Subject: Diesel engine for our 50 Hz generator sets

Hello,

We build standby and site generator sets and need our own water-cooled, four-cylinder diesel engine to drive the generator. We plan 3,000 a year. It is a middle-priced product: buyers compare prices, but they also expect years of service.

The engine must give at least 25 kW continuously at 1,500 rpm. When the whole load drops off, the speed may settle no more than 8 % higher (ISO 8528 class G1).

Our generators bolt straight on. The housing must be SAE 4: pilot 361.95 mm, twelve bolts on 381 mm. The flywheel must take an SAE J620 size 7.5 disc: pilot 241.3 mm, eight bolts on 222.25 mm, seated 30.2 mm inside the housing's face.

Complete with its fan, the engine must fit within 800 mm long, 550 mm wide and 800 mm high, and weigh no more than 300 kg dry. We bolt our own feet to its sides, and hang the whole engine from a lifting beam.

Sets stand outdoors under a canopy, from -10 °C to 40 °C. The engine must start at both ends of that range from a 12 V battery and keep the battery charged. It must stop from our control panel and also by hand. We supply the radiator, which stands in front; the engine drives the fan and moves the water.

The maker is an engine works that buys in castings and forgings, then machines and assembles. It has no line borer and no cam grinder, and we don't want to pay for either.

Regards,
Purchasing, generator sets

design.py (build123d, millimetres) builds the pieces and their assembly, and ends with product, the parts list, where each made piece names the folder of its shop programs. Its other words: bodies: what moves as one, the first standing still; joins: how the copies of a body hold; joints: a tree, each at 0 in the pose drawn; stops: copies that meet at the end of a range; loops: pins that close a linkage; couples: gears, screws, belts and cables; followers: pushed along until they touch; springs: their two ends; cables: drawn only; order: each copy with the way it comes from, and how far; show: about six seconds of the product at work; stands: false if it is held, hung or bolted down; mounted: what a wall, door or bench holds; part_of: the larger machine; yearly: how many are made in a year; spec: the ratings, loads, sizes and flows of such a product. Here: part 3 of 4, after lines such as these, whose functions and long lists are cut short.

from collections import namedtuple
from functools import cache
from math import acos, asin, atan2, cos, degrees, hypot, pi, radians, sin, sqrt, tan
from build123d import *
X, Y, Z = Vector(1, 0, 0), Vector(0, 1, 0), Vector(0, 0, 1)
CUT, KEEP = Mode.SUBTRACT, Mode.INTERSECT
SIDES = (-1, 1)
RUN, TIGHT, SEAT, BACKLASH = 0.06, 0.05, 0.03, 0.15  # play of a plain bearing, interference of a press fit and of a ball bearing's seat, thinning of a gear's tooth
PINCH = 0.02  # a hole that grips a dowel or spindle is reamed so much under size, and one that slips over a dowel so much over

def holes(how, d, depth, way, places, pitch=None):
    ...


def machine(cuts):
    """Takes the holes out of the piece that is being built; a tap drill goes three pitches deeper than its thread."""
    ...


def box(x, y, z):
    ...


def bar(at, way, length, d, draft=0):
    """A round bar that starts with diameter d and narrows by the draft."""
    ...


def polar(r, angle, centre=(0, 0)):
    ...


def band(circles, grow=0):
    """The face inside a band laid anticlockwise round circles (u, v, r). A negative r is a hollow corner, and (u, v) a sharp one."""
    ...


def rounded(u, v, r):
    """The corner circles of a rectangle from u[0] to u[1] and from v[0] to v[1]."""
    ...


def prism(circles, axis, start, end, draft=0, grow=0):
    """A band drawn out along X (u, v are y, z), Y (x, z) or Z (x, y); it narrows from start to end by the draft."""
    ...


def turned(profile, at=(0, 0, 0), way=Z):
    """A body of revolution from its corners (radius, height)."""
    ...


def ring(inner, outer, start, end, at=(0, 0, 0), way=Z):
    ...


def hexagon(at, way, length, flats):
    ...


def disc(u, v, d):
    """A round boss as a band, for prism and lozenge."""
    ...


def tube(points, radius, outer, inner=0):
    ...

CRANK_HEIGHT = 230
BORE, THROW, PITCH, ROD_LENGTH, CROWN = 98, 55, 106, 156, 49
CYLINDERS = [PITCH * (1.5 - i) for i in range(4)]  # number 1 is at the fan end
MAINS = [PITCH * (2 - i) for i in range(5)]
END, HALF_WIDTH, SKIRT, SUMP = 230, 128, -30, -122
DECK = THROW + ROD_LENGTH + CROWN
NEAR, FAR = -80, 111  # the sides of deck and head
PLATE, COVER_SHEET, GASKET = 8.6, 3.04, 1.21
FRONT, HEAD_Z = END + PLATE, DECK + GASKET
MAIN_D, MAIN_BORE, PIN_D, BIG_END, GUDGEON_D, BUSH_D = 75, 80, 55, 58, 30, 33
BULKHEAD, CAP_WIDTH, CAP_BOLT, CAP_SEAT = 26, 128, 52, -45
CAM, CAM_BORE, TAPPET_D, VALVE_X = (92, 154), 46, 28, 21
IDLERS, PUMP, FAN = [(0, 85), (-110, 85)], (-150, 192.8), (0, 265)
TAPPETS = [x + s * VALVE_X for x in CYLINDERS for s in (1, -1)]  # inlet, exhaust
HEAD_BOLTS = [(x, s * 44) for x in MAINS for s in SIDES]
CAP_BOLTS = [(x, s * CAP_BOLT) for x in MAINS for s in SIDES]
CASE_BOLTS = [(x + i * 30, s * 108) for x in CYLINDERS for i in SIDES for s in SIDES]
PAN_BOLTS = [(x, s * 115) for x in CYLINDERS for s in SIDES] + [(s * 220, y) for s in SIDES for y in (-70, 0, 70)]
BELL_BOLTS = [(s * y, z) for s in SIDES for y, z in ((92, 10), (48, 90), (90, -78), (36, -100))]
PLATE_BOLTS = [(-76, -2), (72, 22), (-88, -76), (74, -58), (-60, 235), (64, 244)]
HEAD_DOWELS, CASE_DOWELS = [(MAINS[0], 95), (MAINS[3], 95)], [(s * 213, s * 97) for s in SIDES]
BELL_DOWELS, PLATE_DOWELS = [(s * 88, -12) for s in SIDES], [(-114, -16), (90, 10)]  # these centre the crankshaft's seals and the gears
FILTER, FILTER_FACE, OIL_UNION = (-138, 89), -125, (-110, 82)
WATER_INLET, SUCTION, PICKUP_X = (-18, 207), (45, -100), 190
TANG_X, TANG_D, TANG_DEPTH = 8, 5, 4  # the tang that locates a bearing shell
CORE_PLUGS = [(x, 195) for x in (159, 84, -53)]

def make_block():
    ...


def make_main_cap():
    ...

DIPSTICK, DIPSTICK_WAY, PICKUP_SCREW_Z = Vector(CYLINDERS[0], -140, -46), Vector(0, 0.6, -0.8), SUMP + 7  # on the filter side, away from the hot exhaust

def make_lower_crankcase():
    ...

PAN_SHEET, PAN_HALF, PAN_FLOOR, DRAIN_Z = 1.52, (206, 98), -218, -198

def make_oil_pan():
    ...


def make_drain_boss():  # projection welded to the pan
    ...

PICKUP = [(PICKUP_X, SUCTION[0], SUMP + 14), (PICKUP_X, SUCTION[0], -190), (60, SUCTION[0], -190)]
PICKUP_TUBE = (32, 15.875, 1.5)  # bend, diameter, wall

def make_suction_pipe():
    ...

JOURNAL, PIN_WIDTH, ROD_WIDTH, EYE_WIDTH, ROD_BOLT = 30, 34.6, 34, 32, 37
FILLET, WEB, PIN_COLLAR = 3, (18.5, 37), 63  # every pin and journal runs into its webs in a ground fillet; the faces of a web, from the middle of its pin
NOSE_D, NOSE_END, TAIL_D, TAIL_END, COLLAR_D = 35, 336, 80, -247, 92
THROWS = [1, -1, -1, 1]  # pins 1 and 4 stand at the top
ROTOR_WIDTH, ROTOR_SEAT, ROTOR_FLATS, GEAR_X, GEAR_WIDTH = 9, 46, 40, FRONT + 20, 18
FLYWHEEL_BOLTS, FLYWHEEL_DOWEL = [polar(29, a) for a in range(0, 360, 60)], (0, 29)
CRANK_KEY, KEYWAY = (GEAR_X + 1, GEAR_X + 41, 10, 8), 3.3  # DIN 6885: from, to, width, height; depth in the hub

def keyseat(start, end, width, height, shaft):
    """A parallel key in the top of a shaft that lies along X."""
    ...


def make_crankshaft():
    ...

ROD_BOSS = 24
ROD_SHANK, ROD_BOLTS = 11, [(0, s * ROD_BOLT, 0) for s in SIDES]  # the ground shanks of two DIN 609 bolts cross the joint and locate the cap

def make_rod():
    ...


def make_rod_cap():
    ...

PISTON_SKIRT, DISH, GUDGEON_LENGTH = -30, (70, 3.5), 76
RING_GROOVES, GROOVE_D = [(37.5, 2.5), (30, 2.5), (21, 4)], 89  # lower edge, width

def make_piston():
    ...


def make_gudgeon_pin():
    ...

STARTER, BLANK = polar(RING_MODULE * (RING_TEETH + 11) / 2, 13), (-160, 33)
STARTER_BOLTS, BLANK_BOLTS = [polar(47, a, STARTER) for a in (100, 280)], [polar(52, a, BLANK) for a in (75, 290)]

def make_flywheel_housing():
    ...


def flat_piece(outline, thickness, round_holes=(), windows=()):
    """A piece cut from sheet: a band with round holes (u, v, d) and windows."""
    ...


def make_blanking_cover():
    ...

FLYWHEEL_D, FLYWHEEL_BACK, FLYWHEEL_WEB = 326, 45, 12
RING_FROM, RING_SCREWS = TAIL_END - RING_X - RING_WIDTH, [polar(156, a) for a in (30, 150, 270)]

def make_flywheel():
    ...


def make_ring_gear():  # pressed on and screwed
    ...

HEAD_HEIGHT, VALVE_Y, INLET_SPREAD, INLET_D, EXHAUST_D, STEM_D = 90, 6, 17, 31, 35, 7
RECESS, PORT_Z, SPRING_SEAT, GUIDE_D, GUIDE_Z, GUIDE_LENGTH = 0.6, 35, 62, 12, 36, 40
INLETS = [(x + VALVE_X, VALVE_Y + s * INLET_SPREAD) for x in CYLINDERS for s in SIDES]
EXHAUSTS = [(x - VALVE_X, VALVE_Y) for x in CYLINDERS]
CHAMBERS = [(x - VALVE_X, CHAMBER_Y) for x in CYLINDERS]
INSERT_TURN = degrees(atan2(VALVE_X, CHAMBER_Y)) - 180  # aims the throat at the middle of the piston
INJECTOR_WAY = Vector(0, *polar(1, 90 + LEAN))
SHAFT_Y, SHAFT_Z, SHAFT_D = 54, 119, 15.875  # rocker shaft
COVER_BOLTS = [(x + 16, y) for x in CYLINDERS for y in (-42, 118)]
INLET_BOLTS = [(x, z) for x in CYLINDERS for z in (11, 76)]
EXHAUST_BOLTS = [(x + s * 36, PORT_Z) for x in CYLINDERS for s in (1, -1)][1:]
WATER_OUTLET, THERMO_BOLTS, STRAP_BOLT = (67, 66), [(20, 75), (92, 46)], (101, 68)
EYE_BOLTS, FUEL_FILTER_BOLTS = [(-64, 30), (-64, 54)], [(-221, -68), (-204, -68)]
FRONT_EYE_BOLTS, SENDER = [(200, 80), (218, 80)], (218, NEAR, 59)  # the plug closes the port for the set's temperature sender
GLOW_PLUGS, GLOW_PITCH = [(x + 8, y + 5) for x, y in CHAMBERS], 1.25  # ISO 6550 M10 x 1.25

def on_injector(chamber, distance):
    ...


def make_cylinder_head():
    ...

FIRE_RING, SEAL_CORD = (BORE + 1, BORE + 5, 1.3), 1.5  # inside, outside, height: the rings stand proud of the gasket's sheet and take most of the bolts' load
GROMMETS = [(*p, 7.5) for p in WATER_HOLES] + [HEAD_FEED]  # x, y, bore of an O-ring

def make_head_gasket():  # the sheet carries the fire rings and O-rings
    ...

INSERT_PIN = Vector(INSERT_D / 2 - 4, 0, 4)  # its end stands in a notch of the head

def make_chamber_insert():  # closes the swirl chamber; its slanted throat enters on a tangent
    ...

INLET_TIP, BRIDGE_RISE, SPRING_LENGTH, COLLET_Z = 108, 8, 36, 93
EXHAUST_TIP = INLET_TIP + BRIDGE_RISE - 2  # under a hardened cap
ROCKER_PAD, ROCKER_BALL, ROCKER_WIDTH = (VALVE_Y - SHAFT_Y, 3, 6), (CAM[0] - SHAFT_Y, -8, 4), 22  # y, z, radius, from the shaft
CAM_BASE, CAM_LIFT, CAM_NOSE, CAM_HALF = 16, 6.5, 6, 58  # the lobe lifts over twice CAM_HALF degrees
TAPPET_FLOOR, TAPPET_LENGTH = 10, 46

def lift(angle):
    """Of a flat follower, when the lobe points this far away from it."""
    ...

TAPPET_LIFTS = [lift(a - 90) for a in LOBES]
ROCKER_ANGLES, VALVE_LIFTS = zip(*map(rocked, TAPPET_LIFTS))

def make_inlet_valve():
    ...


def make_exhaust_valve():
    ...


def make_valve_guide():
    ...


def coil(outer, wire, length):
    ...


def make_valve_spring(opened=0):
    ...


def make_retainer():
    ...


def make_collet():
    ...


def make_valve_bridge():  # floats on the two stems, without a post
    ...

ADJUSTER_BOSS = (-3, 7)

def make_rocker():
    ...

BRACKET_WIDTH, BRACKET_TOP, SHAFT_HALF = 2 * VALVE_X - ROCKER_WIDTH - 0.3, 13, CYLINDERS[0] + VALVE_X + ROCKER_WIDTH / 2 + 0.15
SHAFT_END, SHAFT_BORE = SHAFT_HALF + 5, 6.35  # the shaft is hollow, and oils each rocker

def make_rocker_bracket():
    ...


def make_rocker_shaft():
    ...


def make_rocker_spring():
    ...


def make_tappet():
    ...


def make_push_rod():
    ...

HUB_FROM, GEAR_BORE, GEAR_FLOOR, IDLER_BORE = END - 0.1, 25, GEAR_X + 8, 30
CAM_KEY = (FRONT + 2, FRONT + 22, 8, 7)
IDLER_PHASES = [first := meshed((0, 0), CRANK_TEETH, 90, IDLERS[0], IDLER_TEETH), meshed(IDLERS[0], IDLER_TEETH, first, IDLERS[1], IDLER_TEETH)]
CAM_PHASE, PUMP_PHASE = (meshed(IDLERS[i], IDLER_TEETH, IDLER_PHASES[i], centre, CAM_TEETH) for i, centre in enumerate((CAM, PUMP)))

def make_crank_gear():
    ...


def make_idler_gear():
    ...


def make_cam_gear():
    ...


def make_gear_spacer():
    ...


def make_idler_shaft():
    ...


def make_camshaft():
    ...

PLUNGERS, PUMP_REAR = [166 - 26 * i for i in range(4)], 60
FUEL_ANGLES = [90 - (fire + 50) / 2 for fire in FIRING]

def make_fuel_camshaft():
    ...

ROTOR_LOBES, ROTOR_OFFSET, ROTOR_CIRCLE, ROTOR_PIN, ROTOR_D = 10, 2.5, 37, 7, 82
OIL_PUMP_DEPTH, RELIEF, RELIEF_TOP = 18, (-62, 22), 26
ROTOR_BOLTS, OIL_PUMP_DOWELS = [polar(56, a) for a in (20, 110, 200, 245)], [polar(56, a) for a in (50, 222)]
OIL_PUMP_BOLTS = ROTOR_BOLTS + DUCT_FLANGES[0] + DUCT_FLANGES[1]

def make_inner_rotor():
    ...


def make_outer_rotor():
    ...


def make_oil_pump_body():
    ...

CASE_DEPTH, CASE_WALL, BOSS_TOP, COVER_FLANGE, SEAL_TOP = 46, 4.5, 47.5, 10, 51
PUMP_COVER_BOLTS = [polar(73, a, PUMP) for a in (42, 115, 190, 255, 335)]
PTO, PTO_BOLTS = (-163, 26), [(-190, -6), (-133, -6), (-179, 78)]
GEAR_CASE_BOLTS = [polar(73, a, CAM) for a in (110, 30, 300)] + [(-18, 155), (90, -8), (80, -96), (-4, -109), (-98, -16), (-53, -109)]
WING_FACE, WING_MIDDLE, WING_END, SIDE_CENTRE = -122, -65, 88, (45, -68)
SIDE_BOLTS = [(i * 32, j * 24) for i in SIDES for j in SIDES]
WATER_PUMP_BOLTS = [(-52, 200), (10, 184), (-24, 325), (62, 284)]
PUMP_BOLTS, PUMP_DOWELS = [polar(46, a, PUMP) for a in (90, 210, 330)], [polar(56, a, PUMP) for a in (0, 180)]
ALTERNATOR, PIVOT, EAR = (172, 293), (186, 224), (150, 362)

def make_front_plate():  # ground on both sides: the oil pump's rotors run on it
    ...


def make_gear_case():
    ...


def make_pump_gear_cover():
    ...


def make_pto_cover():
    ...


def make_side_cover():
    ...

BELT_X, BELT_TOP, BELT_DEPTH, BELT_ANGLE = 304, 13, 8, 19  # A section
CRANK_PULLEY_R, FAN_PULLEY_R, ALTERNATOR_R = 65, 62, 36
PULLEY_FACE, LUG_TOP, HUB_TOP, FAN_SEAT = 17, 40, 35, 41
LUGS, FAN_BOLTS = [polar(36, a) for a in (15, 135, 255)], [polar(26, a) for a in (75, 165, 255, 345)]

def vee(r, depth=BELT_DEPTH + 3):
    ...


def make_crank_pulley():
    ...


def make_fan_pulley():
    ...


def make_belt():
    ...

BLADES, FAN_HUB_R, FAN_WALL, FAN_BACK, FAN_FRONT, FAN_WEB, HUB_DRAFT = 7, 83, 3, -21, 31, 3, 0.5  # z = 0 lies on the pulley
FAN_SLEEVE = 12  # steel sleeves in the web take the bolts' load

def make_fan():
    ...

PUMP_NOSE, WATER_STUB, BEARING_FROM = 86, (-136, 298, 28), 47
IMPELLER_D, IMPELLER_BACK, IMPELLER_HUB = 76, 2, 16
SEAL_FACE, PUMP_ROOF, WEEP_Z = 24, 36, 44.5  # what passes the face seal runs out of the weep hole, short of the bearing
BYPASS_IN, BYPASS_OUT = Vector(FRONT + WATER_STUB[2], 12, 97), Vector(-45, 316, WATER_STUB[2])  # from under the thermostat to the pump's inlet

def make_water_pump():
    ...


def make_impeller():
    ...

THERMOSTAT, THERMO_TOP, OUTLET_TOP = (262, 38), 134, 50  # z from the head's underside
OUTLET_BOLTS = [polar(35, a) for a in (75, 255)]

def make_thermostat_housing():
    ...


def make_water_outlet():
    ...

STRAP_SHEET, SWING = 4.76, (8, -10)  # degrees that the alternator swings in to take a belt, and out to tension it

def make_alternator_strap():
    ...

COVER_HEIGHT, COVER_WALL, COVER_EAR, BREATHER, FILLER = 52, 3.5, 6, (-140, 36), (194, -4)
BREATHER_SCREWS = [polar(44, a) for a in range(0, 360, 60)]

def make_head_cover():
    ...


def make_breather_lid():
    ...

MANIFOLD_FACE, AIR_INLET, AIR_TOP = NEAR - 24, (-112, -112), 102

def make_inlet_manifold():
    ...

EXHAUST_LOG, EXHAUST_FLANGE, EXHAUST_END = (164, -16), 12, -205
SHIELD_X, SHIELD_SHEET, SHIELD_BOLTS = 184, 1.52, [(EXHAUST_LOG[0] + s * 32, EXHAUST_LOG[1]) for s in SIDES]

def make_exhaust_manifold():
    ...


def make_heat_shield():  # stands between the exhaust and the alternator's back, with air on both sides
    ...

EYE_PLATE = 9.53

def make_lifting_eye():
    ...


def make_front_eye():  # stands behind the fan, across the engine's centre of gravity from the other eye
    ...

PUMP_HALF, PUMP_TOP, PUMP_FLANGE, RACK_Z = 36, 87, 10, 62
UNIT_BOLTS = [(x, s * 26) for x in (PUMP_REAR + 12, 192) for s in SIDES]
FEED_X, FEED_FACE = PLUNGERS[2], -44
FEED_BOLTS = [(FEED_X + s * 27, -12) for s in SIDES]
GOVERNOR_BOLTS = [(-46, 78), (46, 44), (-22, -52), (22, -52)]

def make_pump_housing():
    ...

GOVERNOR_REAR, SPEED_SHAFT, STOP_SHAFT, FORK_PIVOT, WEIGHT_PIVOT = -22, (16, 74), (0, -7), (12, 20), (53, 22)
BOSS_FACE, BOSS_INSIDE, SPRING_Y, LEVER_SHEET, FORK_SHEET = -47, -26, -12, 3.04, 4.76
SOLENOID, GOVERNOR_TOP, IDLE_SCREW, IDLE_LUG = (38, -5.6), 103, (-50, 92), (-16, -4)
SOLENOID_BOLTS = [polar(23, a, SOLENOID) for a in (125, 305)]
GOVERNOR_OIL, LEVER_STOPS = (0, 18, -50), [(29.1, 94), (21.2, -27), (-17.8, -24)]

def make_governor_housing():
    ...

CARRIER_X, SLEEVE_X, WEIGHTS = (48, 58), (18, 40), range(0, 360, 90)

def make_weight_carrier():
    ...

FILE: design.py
def make_flyweight():  # about its pin; the toe pushes the sleeve as the weight flies out
    return flat_piece([(0, 0, 5), (-23, -1, 6), (-14.5, -8, -3), (-10, -13, 3)], 11.6, [(0, 0, 5.2)])


SLEEVE = [(0, 0), (8, 0), (8, 19), (15, 19), (15, 22), (5, 22), (5, 3), (0, 3)]


def make_governor_sleeve():
    with BuildPart() as sleeve:
        add(turned(SLEEVE))
    return sleeve.part

FORK_PIN, LEVER_TILT, SPRING_ARM, STOP_ARM = (24, 25), 20, (18, 65), (26, 32)  # an arm's length and angle
ARM_HOLES = [polar(r, -90 - angle) for r, angle in (SPRING_ARM, STOP_ARM)]


def make_governor_lever():  # about its pivot: foot on the sleeve, head on the rack, tail for the stop pin, arm for the spring
    head = RACK_Z - FORK_PIVOT[1]
    return flat_piece([(0, head, 6), (-1, 0, 7), (-1, -49, 3.5), (0, -FORK_PIVOT[1], 6), (8, -10, -4), (-1, 0, 7), (9.5, 16, -4), (*FORK_PIN, 5.5), (9.5, 33, -4)], FORK_SHEET, [(0, 0, 6.2), (*FORK_PIN, 4 - PINCH)])


SHAFT_FLAT, LEVER_SHAFT = 4, BOSS_INSIDE - BOSS_FACE + 0.75  # how far each end's flat lies from the axis; length between the levers
SHAFT_ENDS = (0.2 - LEVER_SHEET, 0), (LEVER_SHAFT, LEVER_SHAFT + LEVER_SHEET - 0.2)
O_RING_GROOVE = (7.6, 10, 12)  # diameter, from, to
LEVER_SHAFT_HOLES = holes("tap", 5, 9, Z, [(0, 0, SHAFT_ENDS[0][0])]) + holes("tap", 5, 9, -Z, [(0, 0, SHAFT_ENDS[1][1])])


def make_lever_shaft():
    with BuildPart() as shaft:
        add(bar((0, 0, SHAFT_ENDS[0][0]), Z, SHAFT_ENDS[1][1] - SHAFT_ENDS[0][0], 10 - RUN))
        add([box((s * SHAFT_FLAT, s * 6), (-6, 6), z) for z in SHAFT_ENDS for s in SIDES] + [ring(O_RING_GROOVE[0], 11, *O_RING_GROOVE[1:])], mode=CUT)
        machine(LEVER_SHAFT_HOLES)
    return shaft.part


def lever(outline, round_holes):
    """A lever that hangs along -y from a double-D hole."""
    return flat_piece(outline, LEVER_SHEET, round_holes, [band(disc(0, 0, 10.1)) & band([(-4.05, -6), (4.05, -6), (4.05, 6), (-4.05, 6)])])


def make_speed_lever():
    return lever([(0, 33, 4), (0, 0, 12), (0, -48, 5), (0, 0, 12)], [(0, -46, 5)])


def make_stop_lever():
    return lever([(0, -48, 7), (6, 9, 6), (-6, 9, 6)], [(0, -46, 6)])


def make_inner_arm():  # one arm carries the spring's pin in its inner hole, the other the stop pin in its outer hole
    return lever([(0, 0, 9), *((*p, 5) for p in ARM_HOLES)], [(*p, 4 - PINCH) for p in ARM_HOLES])


# ---------------------------------------------------------------- Injection pipes; z from the head's underside
OUTLET_Z, INJECTOR_TOP, LANE_Z, PIPE_D, PIPE_WALL, PIPE_BEND = PUMP[1] + 143 - HEAD_Z, 99, 112, 6.35, 2, 13


def pipe_points(n):
    start, end, x = Vector(PLUNGERS[n], PUMP[0], OUTLET_Z), on_injector(CHAMBERS[n], INJECTOR_TOP), CHAMBERS[n][0]
    lane = -116 - 10 * n
    run = [(start.X - 44, lane, LANE_Z)] + [(x + 10, lane, LANE_Z)] * (n > 0)
    return [start, (start.X, start.Y, LANE_Z), *run, end + INJECTOR_WAY * 38, end]


def make_injection_pipe(n):
    with BuildPart() as pipe:
        add(tube(pipe_points(n), PIPE_BEND, PIPE_D, PIPE_D - 2 * PIPE_WALL))
    return pipe.part


# ---------------------------------------------------------------- Bought parts
HEX = {5: (8, 3.5), 6: (10, 4), 8: (13, 5.3), 10: (16, 6.4), 12: (18, 7.5), 14: (21, 8.8), 20: (30, 12.5)}  # across flats, height of the head
O = Vector()


def unit(solids, less=()):
    with BuildPart() as part:
        add(solids)
        if less:
            add(less, mode=CUT)
    return part.part


@cache
def hex_bolt(d, length):
    return unit([hexagon(O, Z, HEX[d][1], HEX[d][0]), bar(O, -Z, length, d)])


@cache
def cap_screw(d, length):
    head, key = {5: (8.5, 4), 6: (10, 5), 8: (13, 6), 10: (16, 8)}[d]
    return unit([bar(O, Z, d, head), bar(O, -Z, length, d)], [hexagon((0, 0, d), -Z, 0.55 * d, key)])


def fitted_bolt():  # DIN 609 M10 x 45
    return unit([hexagon(O, Z, HEX[10][1], HEX[10][0]), bar(O, -Z, 27.5, ROD_SHANK), bar(O, -Z, 45, 10)])


def screw_plug():  # DIN 910 M10
    return unit([bar(O, Z, 3, 14), hexagon((0, 0, 3), Z, 6, 10), bar(O, -Z, 8, 10)])


def set_screw(d, length):
    return unit([bar(O, -Z, length, d)], [hexagon(O, -Z, 0.6 * d, d / 2)])


def nut(d, height):
    return unit([hexagon(O, Z, height, HEX[d][0])], [bar(O, Z, height, d)])


def washer(inner, outer, height):
    return unit([ring(inner, outer, 0, height)])


def o_ring(bore, cord):
    return unit([Solid.make_torus((bore + cord) / 2, cord / 2)])


def pin(d, length):
    return unit([bar(O, Z, length, d)])


def half_shell(journal, housing, width, flange=0):
    back = [bar((-width / 2, 0, 0), X, width, housing), bar((TANG_X, housing / 2 - 1, 0), Z, TANG_DEPTH - 0.1, TANG_D - 0.1)]
    back += [bar((s * BULKHEAD / 2, 0, 0), X * s, (width - BULKHEAD) / 2, flange) for s in SIDES if flange]
    oil = [bar(O, (Z - Y).normalized(), 60, 6), bar((-2, 0, 0), X, 4, journal + 2)] * (journal == MAIN_D)  # main shells have a hole and a groove
    edge = (journal + RUN) / 2
    chamfers = [turned([(0, -FILLET), (edge, -FILLET), (edge + FILLET, 0), (0, 0)], X * s * width / 2, X * s) for s in SIDES if flange]
    return unit(back, [bar((-20, 0, 0), X, 40, journal + RUN), *chamfers, box((-20, 20), (-60, 60), (-60, 0)), *oil])


def split_ring(inner, outer, height, gap):
    return unit([ring(inner, outer, 0, height)], [box((0, outer), (-gap / 2, gap / 2), (0, height))])


def cup_plug():
    return unit([bar(O, Z, 8, 30.08)], [bar((0, 0, 1.5), Z, 8, 27)])


def adjuster():
    return unit([Solid.make_sphere(ROCKER_BALL[2]), bar(O, Z, 20, 8)], [box((-0.6, 0.6), (-4, 4), (18.5, 20))])


def nipple(at, way):
    return bar(at, way, 14, 7)


def hose_union(jet=4):
    return unit([hexagon(O, Z, 7, 14), bar(O, -Z, 8, 10), nipple((0, 0, 7), Z)], [bar((0, 0, -8), Z, 3, jet), bar((0, 0, -5), Z, 26, 4)])


def water_tail():
    return unit([hexagon(O, Z, 7, 21), bar(O, -Z, 9, 16), bar((0, 0, 7), Z, 14, 13)], [bar((0, 0, -9), Z, 30, 10)])


def water_seal():  # the fixed half: cup, bellows and carbon ring
    return unit([turned([(9, SEAL_FACE), (14, SEAL_FACE), (14, PUMP_ROOF - 1), (17, PUMP_ROOF - 1), (17, PUMP_ROOF), (15, PUMP_ROOF), (15, PUMP_ROOF + 6), (9, PUMP_ROOF + 6)])])


def valve_cap():  # z = 0 on the valve's tip
    return unit([bar((0, 0, -4), Z, 6, 10)], [bar(O, -Z, 4, STEM_D)])


def stem_seal():  # z = 0 on top of the guide
    guide, stem = (GUIDE_D - 0.3) / 2, (STEM_D - RUN) / 2  # it is stretched over the guide
    return unit([turned([(guide, -6), (7.8, -6), (7.8, 1), (5, 4), (stem, 4), (stem, 0), (guide, 0)])])


GLOW_TOP = 107


def glow_plug():  # earthed through its thread
    return unit([turned([(0, 18), (2, 18), (3, 20), (3, 71.5), (4.1, 71.5), (4.1, 78), (5, 78), (5, 91), (2, 91), (2, GLOW_TOP), (0, GLOW_TOP)]), hexagon((0, 0, 91), Z, 7, 12)])


DIPSTICK_LENGTH = 165


def dipstick():  # its O-ring holds it
    return unit([bar(O, Z, 15, 9.9), bar(O, Z, DIPSTICK_LENGTH, 3), bar(O, -Z, 6, 15), ring(16, 24, -2, 2, (0, 0, -16), X)], [ring(O_RING_GROOVE[0], 11, *O_RING_GROOVE[1:])])


def hose(points, d=13, bore=7, bend=16, sleeves=()):
    ends = [(Vector(a), (Vector(b) - Vector(a)).normalized()) for a, b in (points[:2], points[:-3:-1])]
    return unit([tube(points, bend, d, bore), *sleeves] + [ring(d - 1, d + 2, 3, 9, at, way) for at, way in ends])


def injector():  # along its axis, from the middle of the swirl chamber
    return unit([turned([(0, 11), (7, 11), (7, 28), (9.75, 28), (9.75, 52), (12, 52), (12, 68), (10, 68), (10, 70), (0, 70)]), hexagon((0, 0, 70), Z, 9, 24), bar((0, 0, 79), Z, 3, 20), hexagon((0, 0, 82), Z, 7, 17),
                 bar((0, 0, 89), Z, INJECTOR_TOP - 89, 12)], [bar((0, 0, 11), Z, 100, 2)])


def union_nut():  # z = 0 at the end of the pipe
    return unit([hexagon((0, 0, -8), Z, 14, 16), bar((0, 0, 6), Z, 3, 11)], [bar(O, -Z, 8, 12), bar(O, Z, 9, PIPE_D)])


PUMP_INLET, PUMP_OVERFLOW = Vector(187, 0, 112), Vector(131, -46, 106)
RACK_TRAVEL = 6  # from full load to its stop; delivery ends at 4.5


def injection_pump():
    top, outlet = PUMP_TOP + PUMP_FLANGE, OUTLET_Z + HEAD_Z - PUMP[1]
    body = [box((72, 180), (-19, 19), (38, PUMP_TOP)), prism(rounded((PUMP_REAR + 0.1, 203), (-36, 36), 10), Z, PUMP_TOP, top), prism(rounded((80, 200), (-16, 16), 5), Z, top, PUMP_INLET.Z)]
    body += [part for x in PLUNGERS for part in (bar((x, 0, top), Z, 20, 21), hexagon((x, 0, 117), Z, 15, 19), bar((x, 0, 132), Z, outlet - 132, 12))]
    body += [box((x - 20, x + 20), (-21, -15), (top, 110)) for x in (102, 160)] + [nipple(PUMP_INLET, Z), bar((121, -15, PUMP_OVERFLOW.Z), -Y, 42, 17), nipple(PUMP_OVERFLOW, X), bar(PUMP_OVERFLOW, -X, 8, 12)]
    bleed, lean = Vector(198, -4, 106), Vector(0.55, -0.25, 0.8).normalized()
    body += [hexagon(bleed, lean, 18, 13), bar(bleed + lean * 18, lean, 12, 8), bar(bleed + lean * 28, lean, 6, 22)]
    return unit(body, [bar((x, 0, 38), Z, CAM_BASE + 36 + CAM_LIFT + 0.1 - 38, 16.1) for x in PLUNGERS] + [bar((72, 0, RACK_Z), X, 28 + RACK_TRAVEL, 6.1)] + [bar((*p, PUMP_TOP), Z, 20, 9) for p in UNIT_BOLTS])


FEED_AXIS = Vector(FEED_X + 8, -68, 0)

FEED_OUT, FEED_BACK, FEED_BACK_WAY = FEED_AXIS + Vector(-11, 0, 26), FEED_AXIS + Vector(12, 0, 32), Vector(0.9, 0, 0.4).normalized()


def feed_pump():
    return unit([prism([(*FEED_BOLTS[0], 9), (*FEED_BOLTS[1], 9), (FEED_X, 0, 17)], Y, FEED_FACE, FEED_FACE - PUMP_FLANGE), bar((FEED_X, -30, 0), -Y, 34, 15.8), nipple(FEED_OUT, Z), nipple(FEED_BACK, FEED_BACK_WAY),
                 turned([(0, -36), (10, -36), (10, -6), (17, -3), (22, -3), (22, 3), (18, 3), (18, 24), (16, 26), (0, 26)], FEED_AXIS), bar(FEED_BACK, -FEED_BACK_WAY, 10, 11),
                 bar(FEED_BACK - Vector(6, 0, 8), Z, 5, 9), nipple(FEED_AXIS - Z * 36, -Z)],
                [bar((FEED_X, -30, 0), -Y, 28.6, 12.1)] + [bar((x, FEED_FACE, z), -Y, PUMP_FLANGE, 9) for x, z in FEED_BOLTS])


def solenoid():  # earthed through its flange; the set's key switch feeds its stud
    return unit([prism([(*SOLENOID_BOLTS[0], 6), (*SOLENOID, 17), (*SOLENOID_BOLTS[1], 6), (*SOLENOID, 17)], Z, GOVERNOR_TOP, GOVERNOR_TOP + 4), bar((*SOLENOID, GOVERNOR_TOP), Z, 32, 34),
                 bar((*SOLENOID, GOVERNOR_TOP + 32), Z, 14, 28, 12), bar((*SOLENOID, GOVERNOR_TOP), -Z, 10, 13.8), bar((*SOLENOID, GOVERNOR_TOP + 24), Y, 25, 4)],
                [bar((*p, GOVERNOR_TOP), Z, 4, 5.5) for p in SOLENOID_BOLTS] + [bar((*SOLENOID, GOVERNOR_TOP - 10), Z, 30, 5.1)])


def solenoid_plunger():  # its foot presses the governor lever to the stop position
    foot = RACK_Z - 10.5
    return unit([bar((*SOLENOID, foot), Z, GOVERNOR_TOP + 15 - foot, 5), prism([(*SOLENOID, 2.5), (SOLENOID[0], -1.3, 2.5)], Z, foot, foot + 2.5)])


FUEL_FILTER = Vector(-203, -134, 0)
FILTER_IN, FILTER_OUT = FUEL_FILTER + Vector(20, -17, 101), FUEL_FILTER + Vector(28, -14, 84)


def fuel_filter():
    bleed = FUEL_FILTER + Vector(-3, 38, HEAD_HEIGHT + 7)
    return unit([turned([(0, -36), (24, -36), (26, -31), (36, -28), (40, -21), (40, 66), (43, 66), (43, 73), (36, 76), (18, 78), (16, 96), (0, 96)], FUEL_FILTER),
                 prism([(-221, -68, 8), (FUEL_FILTER.X, FUEL_FILTER.Y, 14), (-204, -68, 8)], Z, HEAD_HEIGHT, HEAD_HEIGHT + 7), bar(FUEL_FILTER + Vector(14, 0, 86), -Y, 36, 20),
                 bar(FILTER_IN, -X, 24, 15), bar(FILTER_IN - X * 16, -Z, 26, 14), bar(FILTER_OUT, -X, 20, 14), nipple(FILTER_IN, X), nipple(FILTER_OUT, X),
                 bar(bleed, Z, 6, 18), hexagon(bleed + Z * 6, Z, 8, 17), hexagon(bleed + Z * 14, Z, 7, 10)],
                [bar((*p, HEAD_HEIGHT), Z, 7, 9) for p in FUEL_FILTER_BOLTS])


def oil_filter():  # stands on its gasket, 62 x 71
    flutes = [Rot(0, 0, a) * box((44.5, 50), (-9, 9), (76, 95)) for a in range(0, 360, 30)]
    return unit([turned([(9.525, 1.5), (31, 1.5), (31, 0), (35.5, 0), (35.5, 1.5), (47.5, 1.5), (47.5, 6), (46, 7), (46, 86), (43, 92), (24, 94), (23, 92.5), (0, 92.5), (0, 20), (9.525, 20)])], flutes)


def filler_cap():
    return unit([bar(O, -Z, 10, 36), bar(O, Z, 5, 48), prism([(-22, 4), (22, 4), (22, 17), (12, 11), (-12, 11), (-22, 17)], Y, -4, 4)])


def strainer():
    return unit([turned([(15.875 / 2, -12), (11, -12), (17, 0), (17, 70), (0, 70), (0, 69), (16, 69), (16, 1), (6, 1), (6, 0), (15.875 / 2, 0)])])


ALTERNATOR_STUD, STARTER_STUD = Vector(ALTERNATOR[0] + 63, ALTERNATOR[1], -6), Vector(*polar(58, 10, STARTER), 121)  # both are earthed through the engine; the battery goes to the starter's stud


def alternator():
    y, z = ALTERNATOR
    vents = [Location((y, z, 0), (0, 0, a)) * box((48, 53), (-3, 3), (h, h + 16)) for a in range(0, 360, 20) for h in (-30, 30)]
    return unit([turned([(7.6, 50), (20, 50), (47, 46), (51, 40), (51, -36), (45, -44), (0, -44), (0, -30), (7.6, -30)], (y, z, 0)).cut(*vents), prism([(*PIVOT, 12), (y + 10, z - 40, 18)], Z, 0, 30),
                 prism([(*EAR, 10), (y - 10, z + 40, 16)], Z, STRAP_SHEET - PLATE, 12), bar(ALTERNATOR_STUD, -X, 14, 6)], [bar((*PIVOT, 0), Z, 30, 10), bar((*EAR, -4), Z, 16, 8)])


def alternator_rotor():
    r, back = ALTERNATOR_R, FRONT - 29.9 - BELT_X
    return unit([turned([(0, back), (7.5, back), (7.5, FRONT + 50.1 - BELT_X), (14, FRONT + 50.1 - BELT_X), (14, -9), (r, -9), *vee(r), (r, 9), (r - 3, 9), (17, 7), (15, 12), (0, 12)]),
                 hexagon((0, 0, 12), Z, 6, 22), bar(O, Z, 20, 14)])


def starter():
    return unit([prism([(*STARTER_BOLTS[0], 12), (*STARTER, 38), (*STARTER_BOLTS[1], 12), (*STARTER, 38)], Z, 0, 12), bar((*STARTER, 0), Z, 180, 72), bar((*STARTER, 0), -Z, 10, 55.9), bar((*STARTER, 0), -Z, 20, 39),
                 bar((*polar(50, 10, STARTER), 12), Z, 95, 46), bar(STARTER_STUD, -Z, 14, 8), bar((*polar(66, 6, STARTER), 107), Z, 8, 4)], [bar((*p, 0), Z, 12, 11) for p in STARTER_BOLTS])


def thermostat():
    return unit([turned([(12, -20), (14, -20), (14, -2), (21.9, -2), (21.9, 0), (15, 0), (14, 10), (12, 10)])])


# ---------------------------------------------------------------- Assembly
HOME = Location((0, 0, CRANK_HEIGHT))
ON_HEAD, ON_PUMP = HOME * Pos(0, 0, HEAD_Z), HOME * Pos(0, *PUMP)
COVER_Z = HEAD_HEIGHT
PIN_Z = [up * THROW for up in THROWS]
VALVES = [(x, y, VALVE_LIFTS[i // 2 * 2]) for i, (x, y) in enumerate(INLETS)] + [(x, y, VALVE_LIFTS[2 * i + 1]) for i, (x, y) in enumerate(EXHAUSTS)]
SPEED_PIN, STOP_PIN = polar(SPRING_ARM[0], LEVER_TILT - 90 - SPRING_ARM[1], SPEED_SHAFT), polar(STOP_ARM[0], LEVER_TILT - 90 + STOP_ARM[1], STOP_SHAFT)
SPRING_PIN = (FORK_PIVOT[0] + FORK_PIN[0], FORK_PIVOT[1] + FORK_PIN[1])
SPRING_WAY = (Vector(SPRING_PIN[0], 0, SPRING_PIN[1]) - Vector(SPEED_PIN[0], 0, SPEED_PIN[1])).normalized()
SPRING_ENDS = [Vector(x, SPRING_Y, z) + SPRING_WAY * 2 * s for (x, z), s in ((SPEED_PIN, 1), (SPRING_PIN, -1))]
LEVER_Y = BOSS_FACE - 0.7
GOVERNOR_SPRING = (8, 0.9, (SPRING_ENDS[1] - SPRING_ENDS[0]).length)  # for 50 Hz: idles at 1050 rpm; with the lever at 18 degrees, 1500 at full load and 1575 at none


def at(point, way=Z, turn=0, frame=HOME):
    return frame * Plane(point, z_dir=way).location * Rot(0, 0, turn)


def front(x, y=0, z=0, turn=0):
    """For a piece whose own z points to the fan end."""
    return HOME * Plane((x, y, z), x_dir=Y, z_dir=X).location * Rot(0, 0, turn)


def side(point, y, turn=0):
    """For a flat piece of the governor, drawn in x and z."""
    return ON_PUMP * Plane((point[0], y, point[1]), x_dir=X, z_dir=-Y).location * Rot(0, 0, turn)


def spot(point, frame=HOME):
    return (frame * Pos(point)).position


def make_governor_spring():
    return coil(*GOVERNOR_SPRING)


if __name__ == "__main__":
    cap, rod, rod_cap, piston, gudgeon, insert, guide = make_main_cap(), make_rod(), make_rod_cap(), make_piston(), make_gudgeon_pin(), make_chamber_insert(), make_valve_guide()
    inlet, exhaust, retainer, collet, bridge, rocker, bracket = make_inlet_valve(), make_exhaust_valve(), make_retainer(), make_collet(), make_valve_bridge(), make_rocker(), make_rocker_bracket()
    tappet, push_rod, idler, idler_shaft, cam_gear, flyweight, lever_shaft, arm = make_tappet(), make_push_rod(), make_idler_gear(), make_idler_shaft(), make_cam_gear(), make_flyweight(), make_lever_shaft(), make_inner_arm()
    main_shell, rod_shell, plug, nozzle, pipe_nut = half_shell(MAIN_D, MAIN_BORE, 24), half_shell(PIN_D, BIG_END, 28), cup_plug(), injector(), union_nut()
    bush, seal, glow, dowel, spacer = washer(GUDGEON_D + 0.02, BUSH_D + TIGHT, 30), stem_seal(), glow_plug(), pin(8, 16), make_gear_spacer()
    eyes = [(x, 0, z + ROD_LENGTH) for x, z in zip(CYLINDERS, PIN_Z)]
    rockers = [ON_HEAD * Location((x, SHAFT_Y, SHAFT_Z), (a, 0, 0)) for x, a in zip(TAPPETS, ROCKER_ANGLES)]
    cams = [HOME * Location((0, *p), (a - 90, 0, 0)) for p, a in ((CAM, CAM_PHASE), (PUMP, PUMP_PHASE))]
    governor = [cams[1] * Rot(a, 0, 0) for a in WEIGHTS]
    inserts = [ON_HEAD * Location((*p, 0), (0, 0, INSERT_TURN)) for p in CHAMBERS]
    wheel = HOME * Plane((TAIL_END, 0, 0), x_dir=Y, z_dir=-X).location
    side_cover = HOME * Plane((FRONT + SIDE_CENTRE[0], WING_FACE, SIDE_CENTRE[1]), x_dir=X, z_dir=-Y).location
    lid = ON_HEAD * Pos(*BREATHER, COVER_Z + COVER_HEIGHT + 3)
    outlet = ON_HEAD * Pos(*THERMOSTAT, THERMO_TOP)
    bearings = [(PUMP_REAR + 2, 20, 28.6, 47, 14), (HUB_FROM - 15, 25, 33.6, 52, 15)]
    oil_ends = [Vector(FILTER[0] + 42, *OIL_UNION), Vector(GOVERNOR_OIL) + Vector(0, *PUMP)]
    on_head, on_pump = Vector(0, 0, HEAD_Z), Vector(0, *PUMP)
    bypass = [BYPASS_IN + on_head - Y * 7, Vector(BYPASS_IN.X, BYPASS_OUT.X, BYPASS_IN.Z + HEAD_Z), Vector(BYPASS_IN.X, BYPASS_OUT.X, BYPASS_OUT.Y + 7)]
    run = [Vector(-5, -196, 340), Vector(FEED_OUT.X + 14, -214, 340)]
    guard = ring(12, 16, 8, 72, run[0], run[1] - run[0])
    hoses = [hose([FILTER_IN + on_head, FILTER_IN + on_head + X * 30, *run, FEED_OUT + on_pump + Z * 30, FEED_OUT + on_pump], sleeves=[guard]),
             hose([FILTER_OUT + on_head, FILTER_OUT + on_head + X * 115, (15, -121, 352), (PUMP_INLET.X, -121, 352), PUMP_INLET + on_pump + Z * 34, PUMP_INLET + on_pump]),
             hose([PUMP_OVERFLOW + on_pump, PUMP_OVERFLOW + on_pump + X * 72, FEED_BACK + on_pump + FEED_BACK_WAY * 76, FEED_BACK + on_pump]),
             hose([oil_ends[0] + X * 7, oil_ends[0] + X * 40, oil_ends[1] - Z * (oil_ends[1] - oil_ends[0]).Z, oil_ends[1] - Z * 7], 15)]
    assembly = Compound(children=[
        HOME * make_block(),  # Block-1
        *[at((x, NEAR + 8, z), -Y) * plug for x, z in CORE_PLUGS],  # Core plug
        at((8 - END, 0, 45), -X, frame=ON_HEAD) * plug,  # Core plug
        *[at((*p, SKIRT - 8)) * dowel for p in CASE_DOWELS],  # Dowel
        *[front(-END - 8, *p) * dowel for p in BELL_DOWELS],  # Dowel
        *[at((*p, DECK - 8)) * dowel for p in HEAD_DOWELS],  # Dowel
        *[front(END - 8, *p) * dowel for p in PUMP_DOWELS],  # Dowel
        front(TAIL_END - 8, *FLYWHEEL_DOWEL) * dowel,  # Dowel
        *[front(END - 10, *p) * pin(8, 28) for p in PLATE_DOWELS],  # Long dowel
        *[front(FRONT - 7, *p) * pin(6, 12) for p in OIL_PUMP_DOWELS],  # Oil pump dowel
        *[at((x, 0, 0)) * main_shell for x in MAINS],  # Main shell
        *[HOME * Location((x, 0, 0), (180, 0, 0)) * main_shell for x in MAINS if x],  # Main shell
        HOME * Rot(180, 0, 0) * half_shell(MAIN_D, MAIN_BORE, JOURNAL - 0.2, COLLAR_D),  # Thrust shell-1
        *[front(x) * cap for x in MAINS],  # Main cap
        *[at((*p, CAP_SEAT), -Z) * hex_bolt(12, 65) for p in CAP_BOLTS],  # Main bolt
        HOME * make_crankshaft(),  # Crankshaft-1
        *[at((x, 0, z)) * rod for x, z in zip(CYLINDERS, PIN_Z)],  # Rod
        *[HOME * Location((x, 0, z), (180, 0, 0)) * rod_cap for x, z in zip(CYLINDERS, PIN_Z)],  # Rod cap
        *[HOME * Location((x, 0, z), (a, 0, 0)) * rod_shell for x, z in zip(CYLINDERS, PIN_Z) for a in (0, 180)],  # Rod shell
        *[at((x, s * ROD_BOLT, z - ROD_BOSS), -Z) * fitted_bolt() for x, z in zip(CYLINDERS, PIN_Z) for s in SIDES],  # Rod bolt
        *[at((x - 15, y, z), X) * bush for x, y, z in eyes],  # Rod bush
        *[at(p) * piston for p in eyes],  # Piston
        *[at(p, X) * gudgeon for p in eyes],  # Gudgeon pin
        *[at((x + s * (GUDGEON_LENGTH / 2 + 0.15), y, z), X * s) * split_ring(26, 31.4, 1.2, 8) for x, y, z in eyes for s in SIDES],  # Circlip
        *[at((x, y, z + h + 0.03), Z, 180 * i) * split_ring(GROOVE_D + 1, BORE - 0.02, w - RUN, 0.4) for x, y, z in eyes for i, (h, w) in enumerate(RING_GROOVES[:2])],  # Compression ring
        *[at((x, y, z + RING_GROOVES[2][0] + 0.03)) * split_ring(GROOVE_D + 1, BORE - 0.02, RING_GROOVES[2][1] - RUN, 0.4) for x, y, z in eyes],  # Oil ring
        HOME * make_lower_crankcase(),  # Lower crankcase-1
        *[at((*p, SUMP + 11), -Z) * cap_screw(10, 100) for p in CASE_BOLTS],  # Crankcase bolt
        HOME * make_suction_pipe(),  # Suction pipe-1
        at((PICKUP_X + PICKUP_TUBE[1] / 2 + 10, SUCTION[0], PICKUP_SCREW_Z), X) * set_screw(6, 10),  # Suction screw-1
        at(DIPSTICK, DIPSTICK_WAY) * dipstick(),  # Dipstick-1
        at(DIPSTICK + DIPSTICK_WAY * sum(O_RING_GROOVE[1:]) / 2, DIPSTICK_WAY) * o_ring(7.5, SEAL_CORD),  # Dipstick seal-1
        at(PICKUP[-1], -X) * strainer(),  # Strainer-1
        HOME * make_oil_pan(),  # Oil pan-1
        at((0, -PAN_HALF[1], DRAIN_Z), -Y) * make_drain_boss(),  # Drain boss-1
        at((0, -PAN_HALF[1] - 12, DRAIN_Z), -Y) * washer(14.2, 20, 1.5),  # Drain washer-1
        at((0, -PAN_HALF[1] - 13.5, DRAIN_Z), -Y) * hex_bolt(14, 16),  # Drain plug-1
        *[at((*p, SUMP - PAN_SHEET), -Z) * hex_bolt(8, 16) for p in PAN_BOLTS],  # Pan bolt
        HOME * make_flywheel_housing(),  # Flywheel housing-1
        *[at((-241, *p), -X) * hex_bolt(10, 25) for p in BELL_BOLTS],  # Housing bolt
        front(-241.5) * washer(TAIL_D, 100, 10),  # Rear seal-1
        front(-END, *BLANK) * make_blanking_cover(),  # Blanking cover-1
        *[front(COVER_SHEET - END, *p) * hex_bolt(10, 16) for p in BLANK_BOLTS],  # Blanking bolt
        wheel * make_flywheel(),  # Flywheel-1
        wheel * Pos(0, 0, RING_FROM) * make_ring_gear(),  # Ring gear-1
        *[at((*p, RING_FROM), -Z, frame=wheel) * cap_screw(6, 25) for p in RING_SCREWS],  # Ring screw
        *[wheel * Pos(*p, FLYWHEEL_WEB) * hex_bolt(12, 30) for p in FLYWHEEL_BOLTS],  # Flywheel bolt
        front(-END) * starter(),  # Starter-1
        *[front(12 - END, *p) * cap_screw(10, 25) for p in STARTER_BOLTS],  # Starter bolt
        cams[0] * make_camshaft(),  # Camshaft-1
        *[at((x, CAM[0], CAM[1] + CAM_BASE + up)) * tappet for x, up in zip(TAPPETS, TAPPET_LIFTS)],  # Tappet
        *[at((x, CAM[0], CAM[1] + CAM_BASE + TAPPET_FLOOR + up)) * push_rod for x, up in zip(TAPPETS, TAPPET_LIFTS)],  # Push rod

        at((0, 0, DECK)) * make_head_gasket(),  # Head gasket-1

        *[at((x, 0, DECK + (GASKET - FIRE_RING[2]) / 2)) * washer(*FIRE_RING) for x in CYLINDERS],  # Fire ring
        *[at((x, y, DECK + GASKET / 2)) * o_ring(bore, SEAL_CORD) for x, y, bore in GROMMETS[:-1]],  # Water ring
        *[at((x, y, DECK + GASKET / 2)) * o_ring(bore, SEAL_CORD) for x, y, bore in GROMMETS[-1:]],  # Feed ring
        ON_HEAD * make_cylinder_head(),  # Cylinder head-1
        *[ON_HEAD * Pos(*p, HEAD_HEIGHT) * hex_bolt(12, 110) for p in HEAD_BOLTS],  # Head bolt
        *[place * insert for place in inserts],  # Chamber insert
        *[at(INSERT_PIN, X, frame=place) * pin(3, 6) for place in inserts],  # Insert pin
        at(SENDER, -Y, frame=ON_HEAD) * screw_plug(),  # Sender plug-1
        *[ON_HEAD * Pos(x, y, GUIDE_Z) * guide for x, y, _ in VALVES],  # Valve guide
        *[ON_HEAD * Pos(x, y, GUIDE_Z + GUIDE_LENGTH) * seal for x, y, _ in VALVES],  # Stem seal
        *[ON_HEAD * Pos(*p) * glow for p in GLOW_PLUGS],  # Glow plug
        *[ON_HEAD * Pos(x, y, -down) * inlet for x, y, down in VALVES[:8]],  # Inlet valve
        *[ON_HEAD * Pos(x, y, -down) * exhaust for x, y, down in VALVES[8:]],  # Exhaust valve
        *[ON_HEAD * Pos(x, y, EXHAUST_TIP - down) * valve_cap() for x, y, down in VALVES[8:]],  # Valve cap
        *[ON_HEAD * Pos(x, y, SPRING_SEAT) * make_valve_spring() for x, y, down in VALVES if down < 1],  # Valve spring
        *[ON_HEAD * Pos(x, y, SPRING_SEAT) * make_valve_spring(down) for x, y, down in VALVES if down > 1],  # Open valve spring
        *[ON_HEAD * Pos(x, y, COLLET_Z - down) * retainer for x, y, down in VALVES],  # Retainer
        *[ON_HEAD * Location((x, y, COLLET_Z - down), (0, 0, a)) * collet for a in (0, 180) for x, y, down in VALVES],  # Collet
        *[ON_HEAD * Pos(x, VALVE_Y, INLET_TIP - down) * bridge for x, y, down in VALVES[:8:2]],  # Valve bridge
        front(0, SHAFT_Y, HEAD_Z + SHAFT_Z) * make_rocker_shaft(),  # Rocker shaft-1
        *[at((s * SHAFT_END, SHAFT_Y, SHAFT_Z), X * s, frame=ON_HEAD) * set_screw(8, 8) for s in (1, -1)],  # Shaft screw
        *[ON_HEAD * Pos(x, SHAFT_Y, SHAFT_Z) * bracket for x in CYLINDERS],  # Rocker bracket
        *[ON_HEAD * Pos(x, SHAFT_Y, SHAFT_Z + BRACKET_TOP) * hex_bolt(8, 55) for x in CYLINDERS],  # Bracket bolt
        *[place * rocker for place in rockers],  # Rocker
        *[place * Pos(0, *ROCKER_BALL[:2]) * adjuster() for place in rockers],  # Adjuster
        *[place * Pos(0, ROCKER_BALL[0], ADJUSTER_BOSS[1]) * nut(8, 4) for place in rockers],  # Adjuster nut
        *[at((x + VALVE_X + ROCKER_WIDTH / 2, SHAFT_Y, SHAFT_Z), X, frame=ON_HEAD) * make_rocker_spring() for x in CYLINDERS[1:]],  # Rocker spring
        *[ON_HEAD * Plane((s * (SHAFT_HALF + 0.02), SHAFT_Y, SHAFT_Z), x_dir=-Z, z_dir=X * s).location * split_ring(12, 23, 1.3, 10) for s in (1, -1)],  # Shaft clip
        ON_HEAD * Pos(0, 0, COVER_Z) * make_head_cover(),  # Head cover-1
        *[ON_HEAD * Pos(*p, COVER_Z + COVER_EAR) * hex_bolt(6, 16) for p in COVER_BOLTS],  # Cover bolt
        lid * make_breather_lid(),  # Breather lid-1
        *[lid * Pos(*p, 2.5) * hex_bolt(5, 8) for p in BREATHER_SCREWS],  # Breather screw
        ON_HEAD * Location((*FILLER, COVER_Z + COVER_HEIGHT + 1), (0, 0, 45)) * filler_cap(),  # Filler cap-1
        *[at(on_injector(p, 0), INJECTOR_WAY, frame=ON_HEAD) * nozzle for p in CHAMBERS],  # Injector
        ON_HEAD * make_inlet_manifold(),  # Inlet manifold-1
        *[at((x, MANIFOLD_FACE, z), -Y, frame=ON_HEAD) * hex_bolt(8, 35) for x, z in INLET_BOLTS],  # Inlet bolt
        ON_HEAD * make_exhaust_manifold(),  # Exhaust manifold-1
        *[at((x, FAR + EXHAUST_FLANGE, z), Y, frame=ON_HEAD) * hex_bolt(8, 25) for x, z in EXHAUST_BOLTS],  # Exhaust bolt
        front(SHIELD_X, 0, HEAD_Z) * make_heat_shield(),  # Heat shield-1
        *[at((SHIELD_X + SHIELD_SHEET, *p), X, frame=ON_HEAD) * hex_bolt(6, 10) for p in SHIELD_BOLTS],  # Shield screw
        front(-END - EYE_PLATE, 0, HEAD_Z) * make_lifting_eye(),  # Lifting eye-1
        *[at((-END - EYE_PLATE, *p), -X, frame=ON_HEAD) * hex_bolt(8, 20) for p in EYE_BOLTS],  # Eye bolt
        ON_HEAD * Plane.XZ.offset(-FAR - EYE_PLATE).location * make_front_eye(),  # Front eye-1
        *[at((x, FAR + EYE_PLATE, z), Y, frame=ON_HEAD) * hex_bolt(8, 20) for x, z in FRONT_EYE_BOLTS],  # Eye bolt
        front(END) * make_front_plate(),  # Front plate-1
        *[front(FRONT, *p) * hex_bolt(8, 20) for p in PLATE_BOLTS],  # Plate bolt
        front(FRONT) * make_inner_rotor(),  # Inner rotor-1
        front(FRONT, -ROTOR_OFFSET) * make_outer_rotor(),  # Outer rotor-1
        front(FRONT) * make_oil_pump_body(),  # Oil pump body-1
        *[front(FRONT + 5, *p) * cap_screw(6, 12) for p in OIL_PUMP_BOLTS],  # Oil pump screw
        front(FRONT + RELIEF_TOP, *RELIEF) * unit([hexagon(O, Z, 13, 14), bar(O, -Z, 12, 10)], [bar((0, 0, -12), Z, 20, 5)]),  # Relief valve-1
        HOME * unit([keyseat(*CRANK_KEY, NOSE_D)]),  # Crank key-1
        front(GEAR_X, turn=90) * make_crank_gear(),  # Crank gear-1
        *[front(GEAR_X, *p, a) * idler for p, a in zip(IDLERS, IDLER_PHASES)],  # Idler gear
        *[front(FRONT + 6, *p) * bush for p in IDLERS],  # Idler bush
        *[front(FRONT, *p) * idler_shaft for p in IDLERS],  # Idler shaft
        *[front(FRONT + 30, *p) * cap_screw(10, 55) for p in IDLERS],  # Idler screw
        *[front(HUB_FROM, *p) * spacer for p in (CAM, PUMP)],  # Gear spacer
        *[place * unit([keyseat(*CAM_KEY, GEAR_BORE)]) for place in cams],  # Cam key
        *[front(GEAR_X, *p, a) * cam_gear for p, a in ((CAM, CAM_PHASE), (PUMP, PUMP_PHASE))],  # Cam gear
        *[front(GEAR_FLOOR, *p) * washer(11, 34, 3) for p in (CAM, PUMP)],  # Gear washer
        *[front(GEAR_FLOOR + 3, *p) * hex_bolt(10, 20) for p in (CAM, PUMP)],  # Gear bolt
        front(FRONT) * make_gear_case(),  # Gear case-1
        *[front(FRONT + BOSS_TOP, *p) * hex_bolt(8, 55) for p in GEAR_CASE_BOLTS],  # Case bolt
        front(FRONT + SEAL_TOP - 8) * washer(50, 68, 8),  # Front seal-1
        front(FRONT + BOSS_TOP) * make_pump_gear_cover(),  # Pump gear cover-1
        front(FRONT + BOSS_TOP) * make_pto_cover(),  # PTO cover-1
        *[front(FRONT + BOSS_TOP + COVER_FLANGE, *p) * hex_bolt(8, 65) for p in PUMP_COVER_BOLTS + PTO_BOLTS],  # Long bolt
        side_cover * make_side_cover(),  # Side cover-1
        *[side_cover * Pos(*p, COVER_FLANGE) * hex_bolt(8, 20) for p in SIDE_BOLTS],  # Side bolt
        front(BELT_X) * make_crank_pulley(),  # Crank pulley-1
        front(BELT_X + HUB_TOP) * washer(21, 44, 4),  # Pulley washer-1
        front(BELT_X + HUB_TOP + 4) * hex_bolt(20, 30),  # Pulley bolt-1
        front(FRONT) * make_water_pump(),  # Water pump-1
        *[front(FRONT + 8.5, *p) * hex_bolt(8, 16) for p in WATER_PUMP_BOLTS],  # Water pump bolt
        front(FRONT + BEARING_FROM, *FAN) * washer(16.1, 30, PUMP_NOSE - BEARING_FROM),  # Pump bearing-1
        front(FRONT + IMPELLER_BACK, *FAN) * pin(16.03, BELT_X + FAN_SEAT + 10 - FRONT - IMPELLER_BACK),  # Pump spindle-1
        front(FRONT, *FAN) * water_seal(),  # Water seal-1
        front(FRONT + IMPELLER_BACK + IMPELLER_HUB, *FAN) * washer(16, 26, SEAL_FACE - IMPELLER_BACK - IMPELLER_HUB),  # Seal seat-1
        front(FRONT + IMPELLER_BACK, *FAN) * make_impeller(),  # Impeller-1
        front(BELT_X, *FAN) * make_fan_pulley(),  # Fan pulley-1
        front(BELT_X + FAN_SEAT, *FAN) * make_fan(),  # Fan-1
        *[front(BELT_X + FAN_SEAT, FAN[0] + u, FAN[1] + v) * washer(8.4, FAN_SLEEVE, FAN_WEB) for u, v in FAN_BOLTS],  # Fan sleeve
        *[front(BELT_X + FAN_SEAT + FAN_WEB, FAN[0] + u, FAN[1] + v) * washer(8.4, 16, 1.6) for u, v in FAN_BOLTS],  # Fan washer
        *[front(BELT_X + FAN_SEAT + FAN_WEB + 1.6, FAN[0] + u, FAN[1] + v) * hex_bolt(8, 16) for u, v in FAN_BOLTS],  # Fan bolt
        front(FRONT) * alternator(),  # Alternator-1
        front(BELT_X, *ALTERNATOR) * alternator_rotor(),  # Alternator rotor-1
        at((END, *PIVOT), -X) * hex_bolt(10, 30),  # Pivot bolt-1
        front(END) * make_alternator_strap(),  # Alternator strap-1
        at((END, *EAR), -X) * hex_bolt(8, 20),  # Strap bolt
        at((END + STRAP_SHEET, *STRAP_BOLT), X, frame=ON_HEAD) * hex_bolt(8, 16),  # Strap screw
        front(BELT_X) * make_belt(),  # Belt-1
        ON_HEAD * make_thermostat_housing(),  # Thermostat housing-1
        *[at((END + 8, *p), X, frame=ON_HEAD) * cap_screw(8, 20) for p in THERMO_BOLTS],  # Thermostat screw
        at(BYPASS_IN, -Y, frame=ON_HEAD) * water_tail(),  # Water tail
        at(BYPASS_OUT, Y, frame=front(FRONT)) * water_tail(),  # Water tail
        HOME * hose(bypass, 20, 13, 20),  # Bypass hose-1
        outlet * thermostat(),  # Thermostat-1
        outlet * make_water_outlet(),  # Water outlet-1
        *[outlet * Pos(*p, COVER_FLANGE) * hex_bolt(8, 20) for p in OUTLET_BOLTS],  # Outlet bolt
        ON_PUMP * make_pump_housing(),  # Pump housing-1
        *[front(FRONT, *p) * hex_bolt(8, 20) for p in PUMP_BOLTS],  # Pump bolt
        cams[1] * make_fuel_camshaft(),  # Fuel camshaft-1
        *[front(x, *PUMP) * washer(bore, race, width) for x, bore, race, outside, width in bearings[:1]],  # Rear inner ring
        *[front(x, *PUMP) * washer(race + 0.1, outside, width) for x, bore, race, outside, width in bearings[:1]],  # Rear outer ring
        *[front(x, *PUMP) * washer(bore, race, width) for x, bore, race, outside, width in bearings[1:]],  # Front inner ring
        *[front(x, *PUMP) * washer(race + 0.1, outside, width) for x, bore, race, outside, width in bearings[1:]],  # Front outer ring
        ON_PUMP * injection_pump(),  # Injection pump-1
        *[ON_PUMP * Pos(x, 0, CAM_BASE + lift(a - 90)) * unit([box((-8.5, 8.5), (-12.4, 12.4), (0, 3)), bar(O, Z, 36, 16)]) for x, a in zip(PLUNGERS, FUEL_ANGLES)],  # Plunger
        at((SLEEVE_X[0], 0, RACK_Z), X, frame=ON_PUMP) * pin(6, 82),  # Rack-1
        *[ON_PUMP * Pos(*p, PUMP_TOP + PUMP_FLANGE) * cap_screw(8, 25) for p in UNIT_BOLTS],  # Unit screw
        ON_PUMP * feed_pump(),  # Feed pump-1
        at((FEED_X, -CAM_BASE - 6, 0), -Y, frame=ON_PUMP) * unit([Solid.make_sphere(6), bar(O, Z, 30, 12)]),  # Feed plunger-1
        *[at((x, FEED_FACE - PUMP_FLANGE, z), -Y, frame=ON_PUMP) * hex_bolt(8, 20) for x, z in FEED_BOLTS],  # Feed bolt
        cams[1] * make_weight_carrier(),  # Weight carrier-1
        *[place * Plane((WEIGHT_PIVOT[0], 5.8, WEIGHT_PIVOT[1]), x_dir=X, z_dir=-Y).location * flyweight for place in governor],  # Flyweight
        *[at((WEIGHT_PIVOT[0], 12, WEIGHT_PIVOT[1]), -Y, frame=place) * pin(5, 24) for place in governor],  # Weight pin
        front(SLEEVE_X[0], *PUMP) * make_governor_sleeve(),  # Governor sleeve-1
        ON_PUMP * make_governor_housing(),  # Governor housing-1
        *[at((PUMP_REAR - 8, *p), -X, frame=ON_PUMP) * cap_screw(6, 16) for p in GOVERNOR_BOLTS],  # Governor screw
        side(FORK_PIVOT, FORK_SHEET / 2) * make_governor_lever(),  # Governor lever-1
        side(FORK_PIVOT, 35) * pin(6, 50),  # Pivot pin-1
        side(SPRING_PIN, FORK_SHEET / 2) * pin(4, 20),  # Spring pin
        side(SPEED_PIN, LEVER_Y + LEVER_SHAFT + 20) * pin(4, 20),  # Spring pin
        side(STOP_PIN, LEVER_Y + LEVER_SHAFT + 28) * pin(4, 28),  # Stop pin-1

        at(SPRING_ENDS[0], SPRING_WAY, frame=ON_PUMP) * make_governor_spring(),  # Governor spring-1
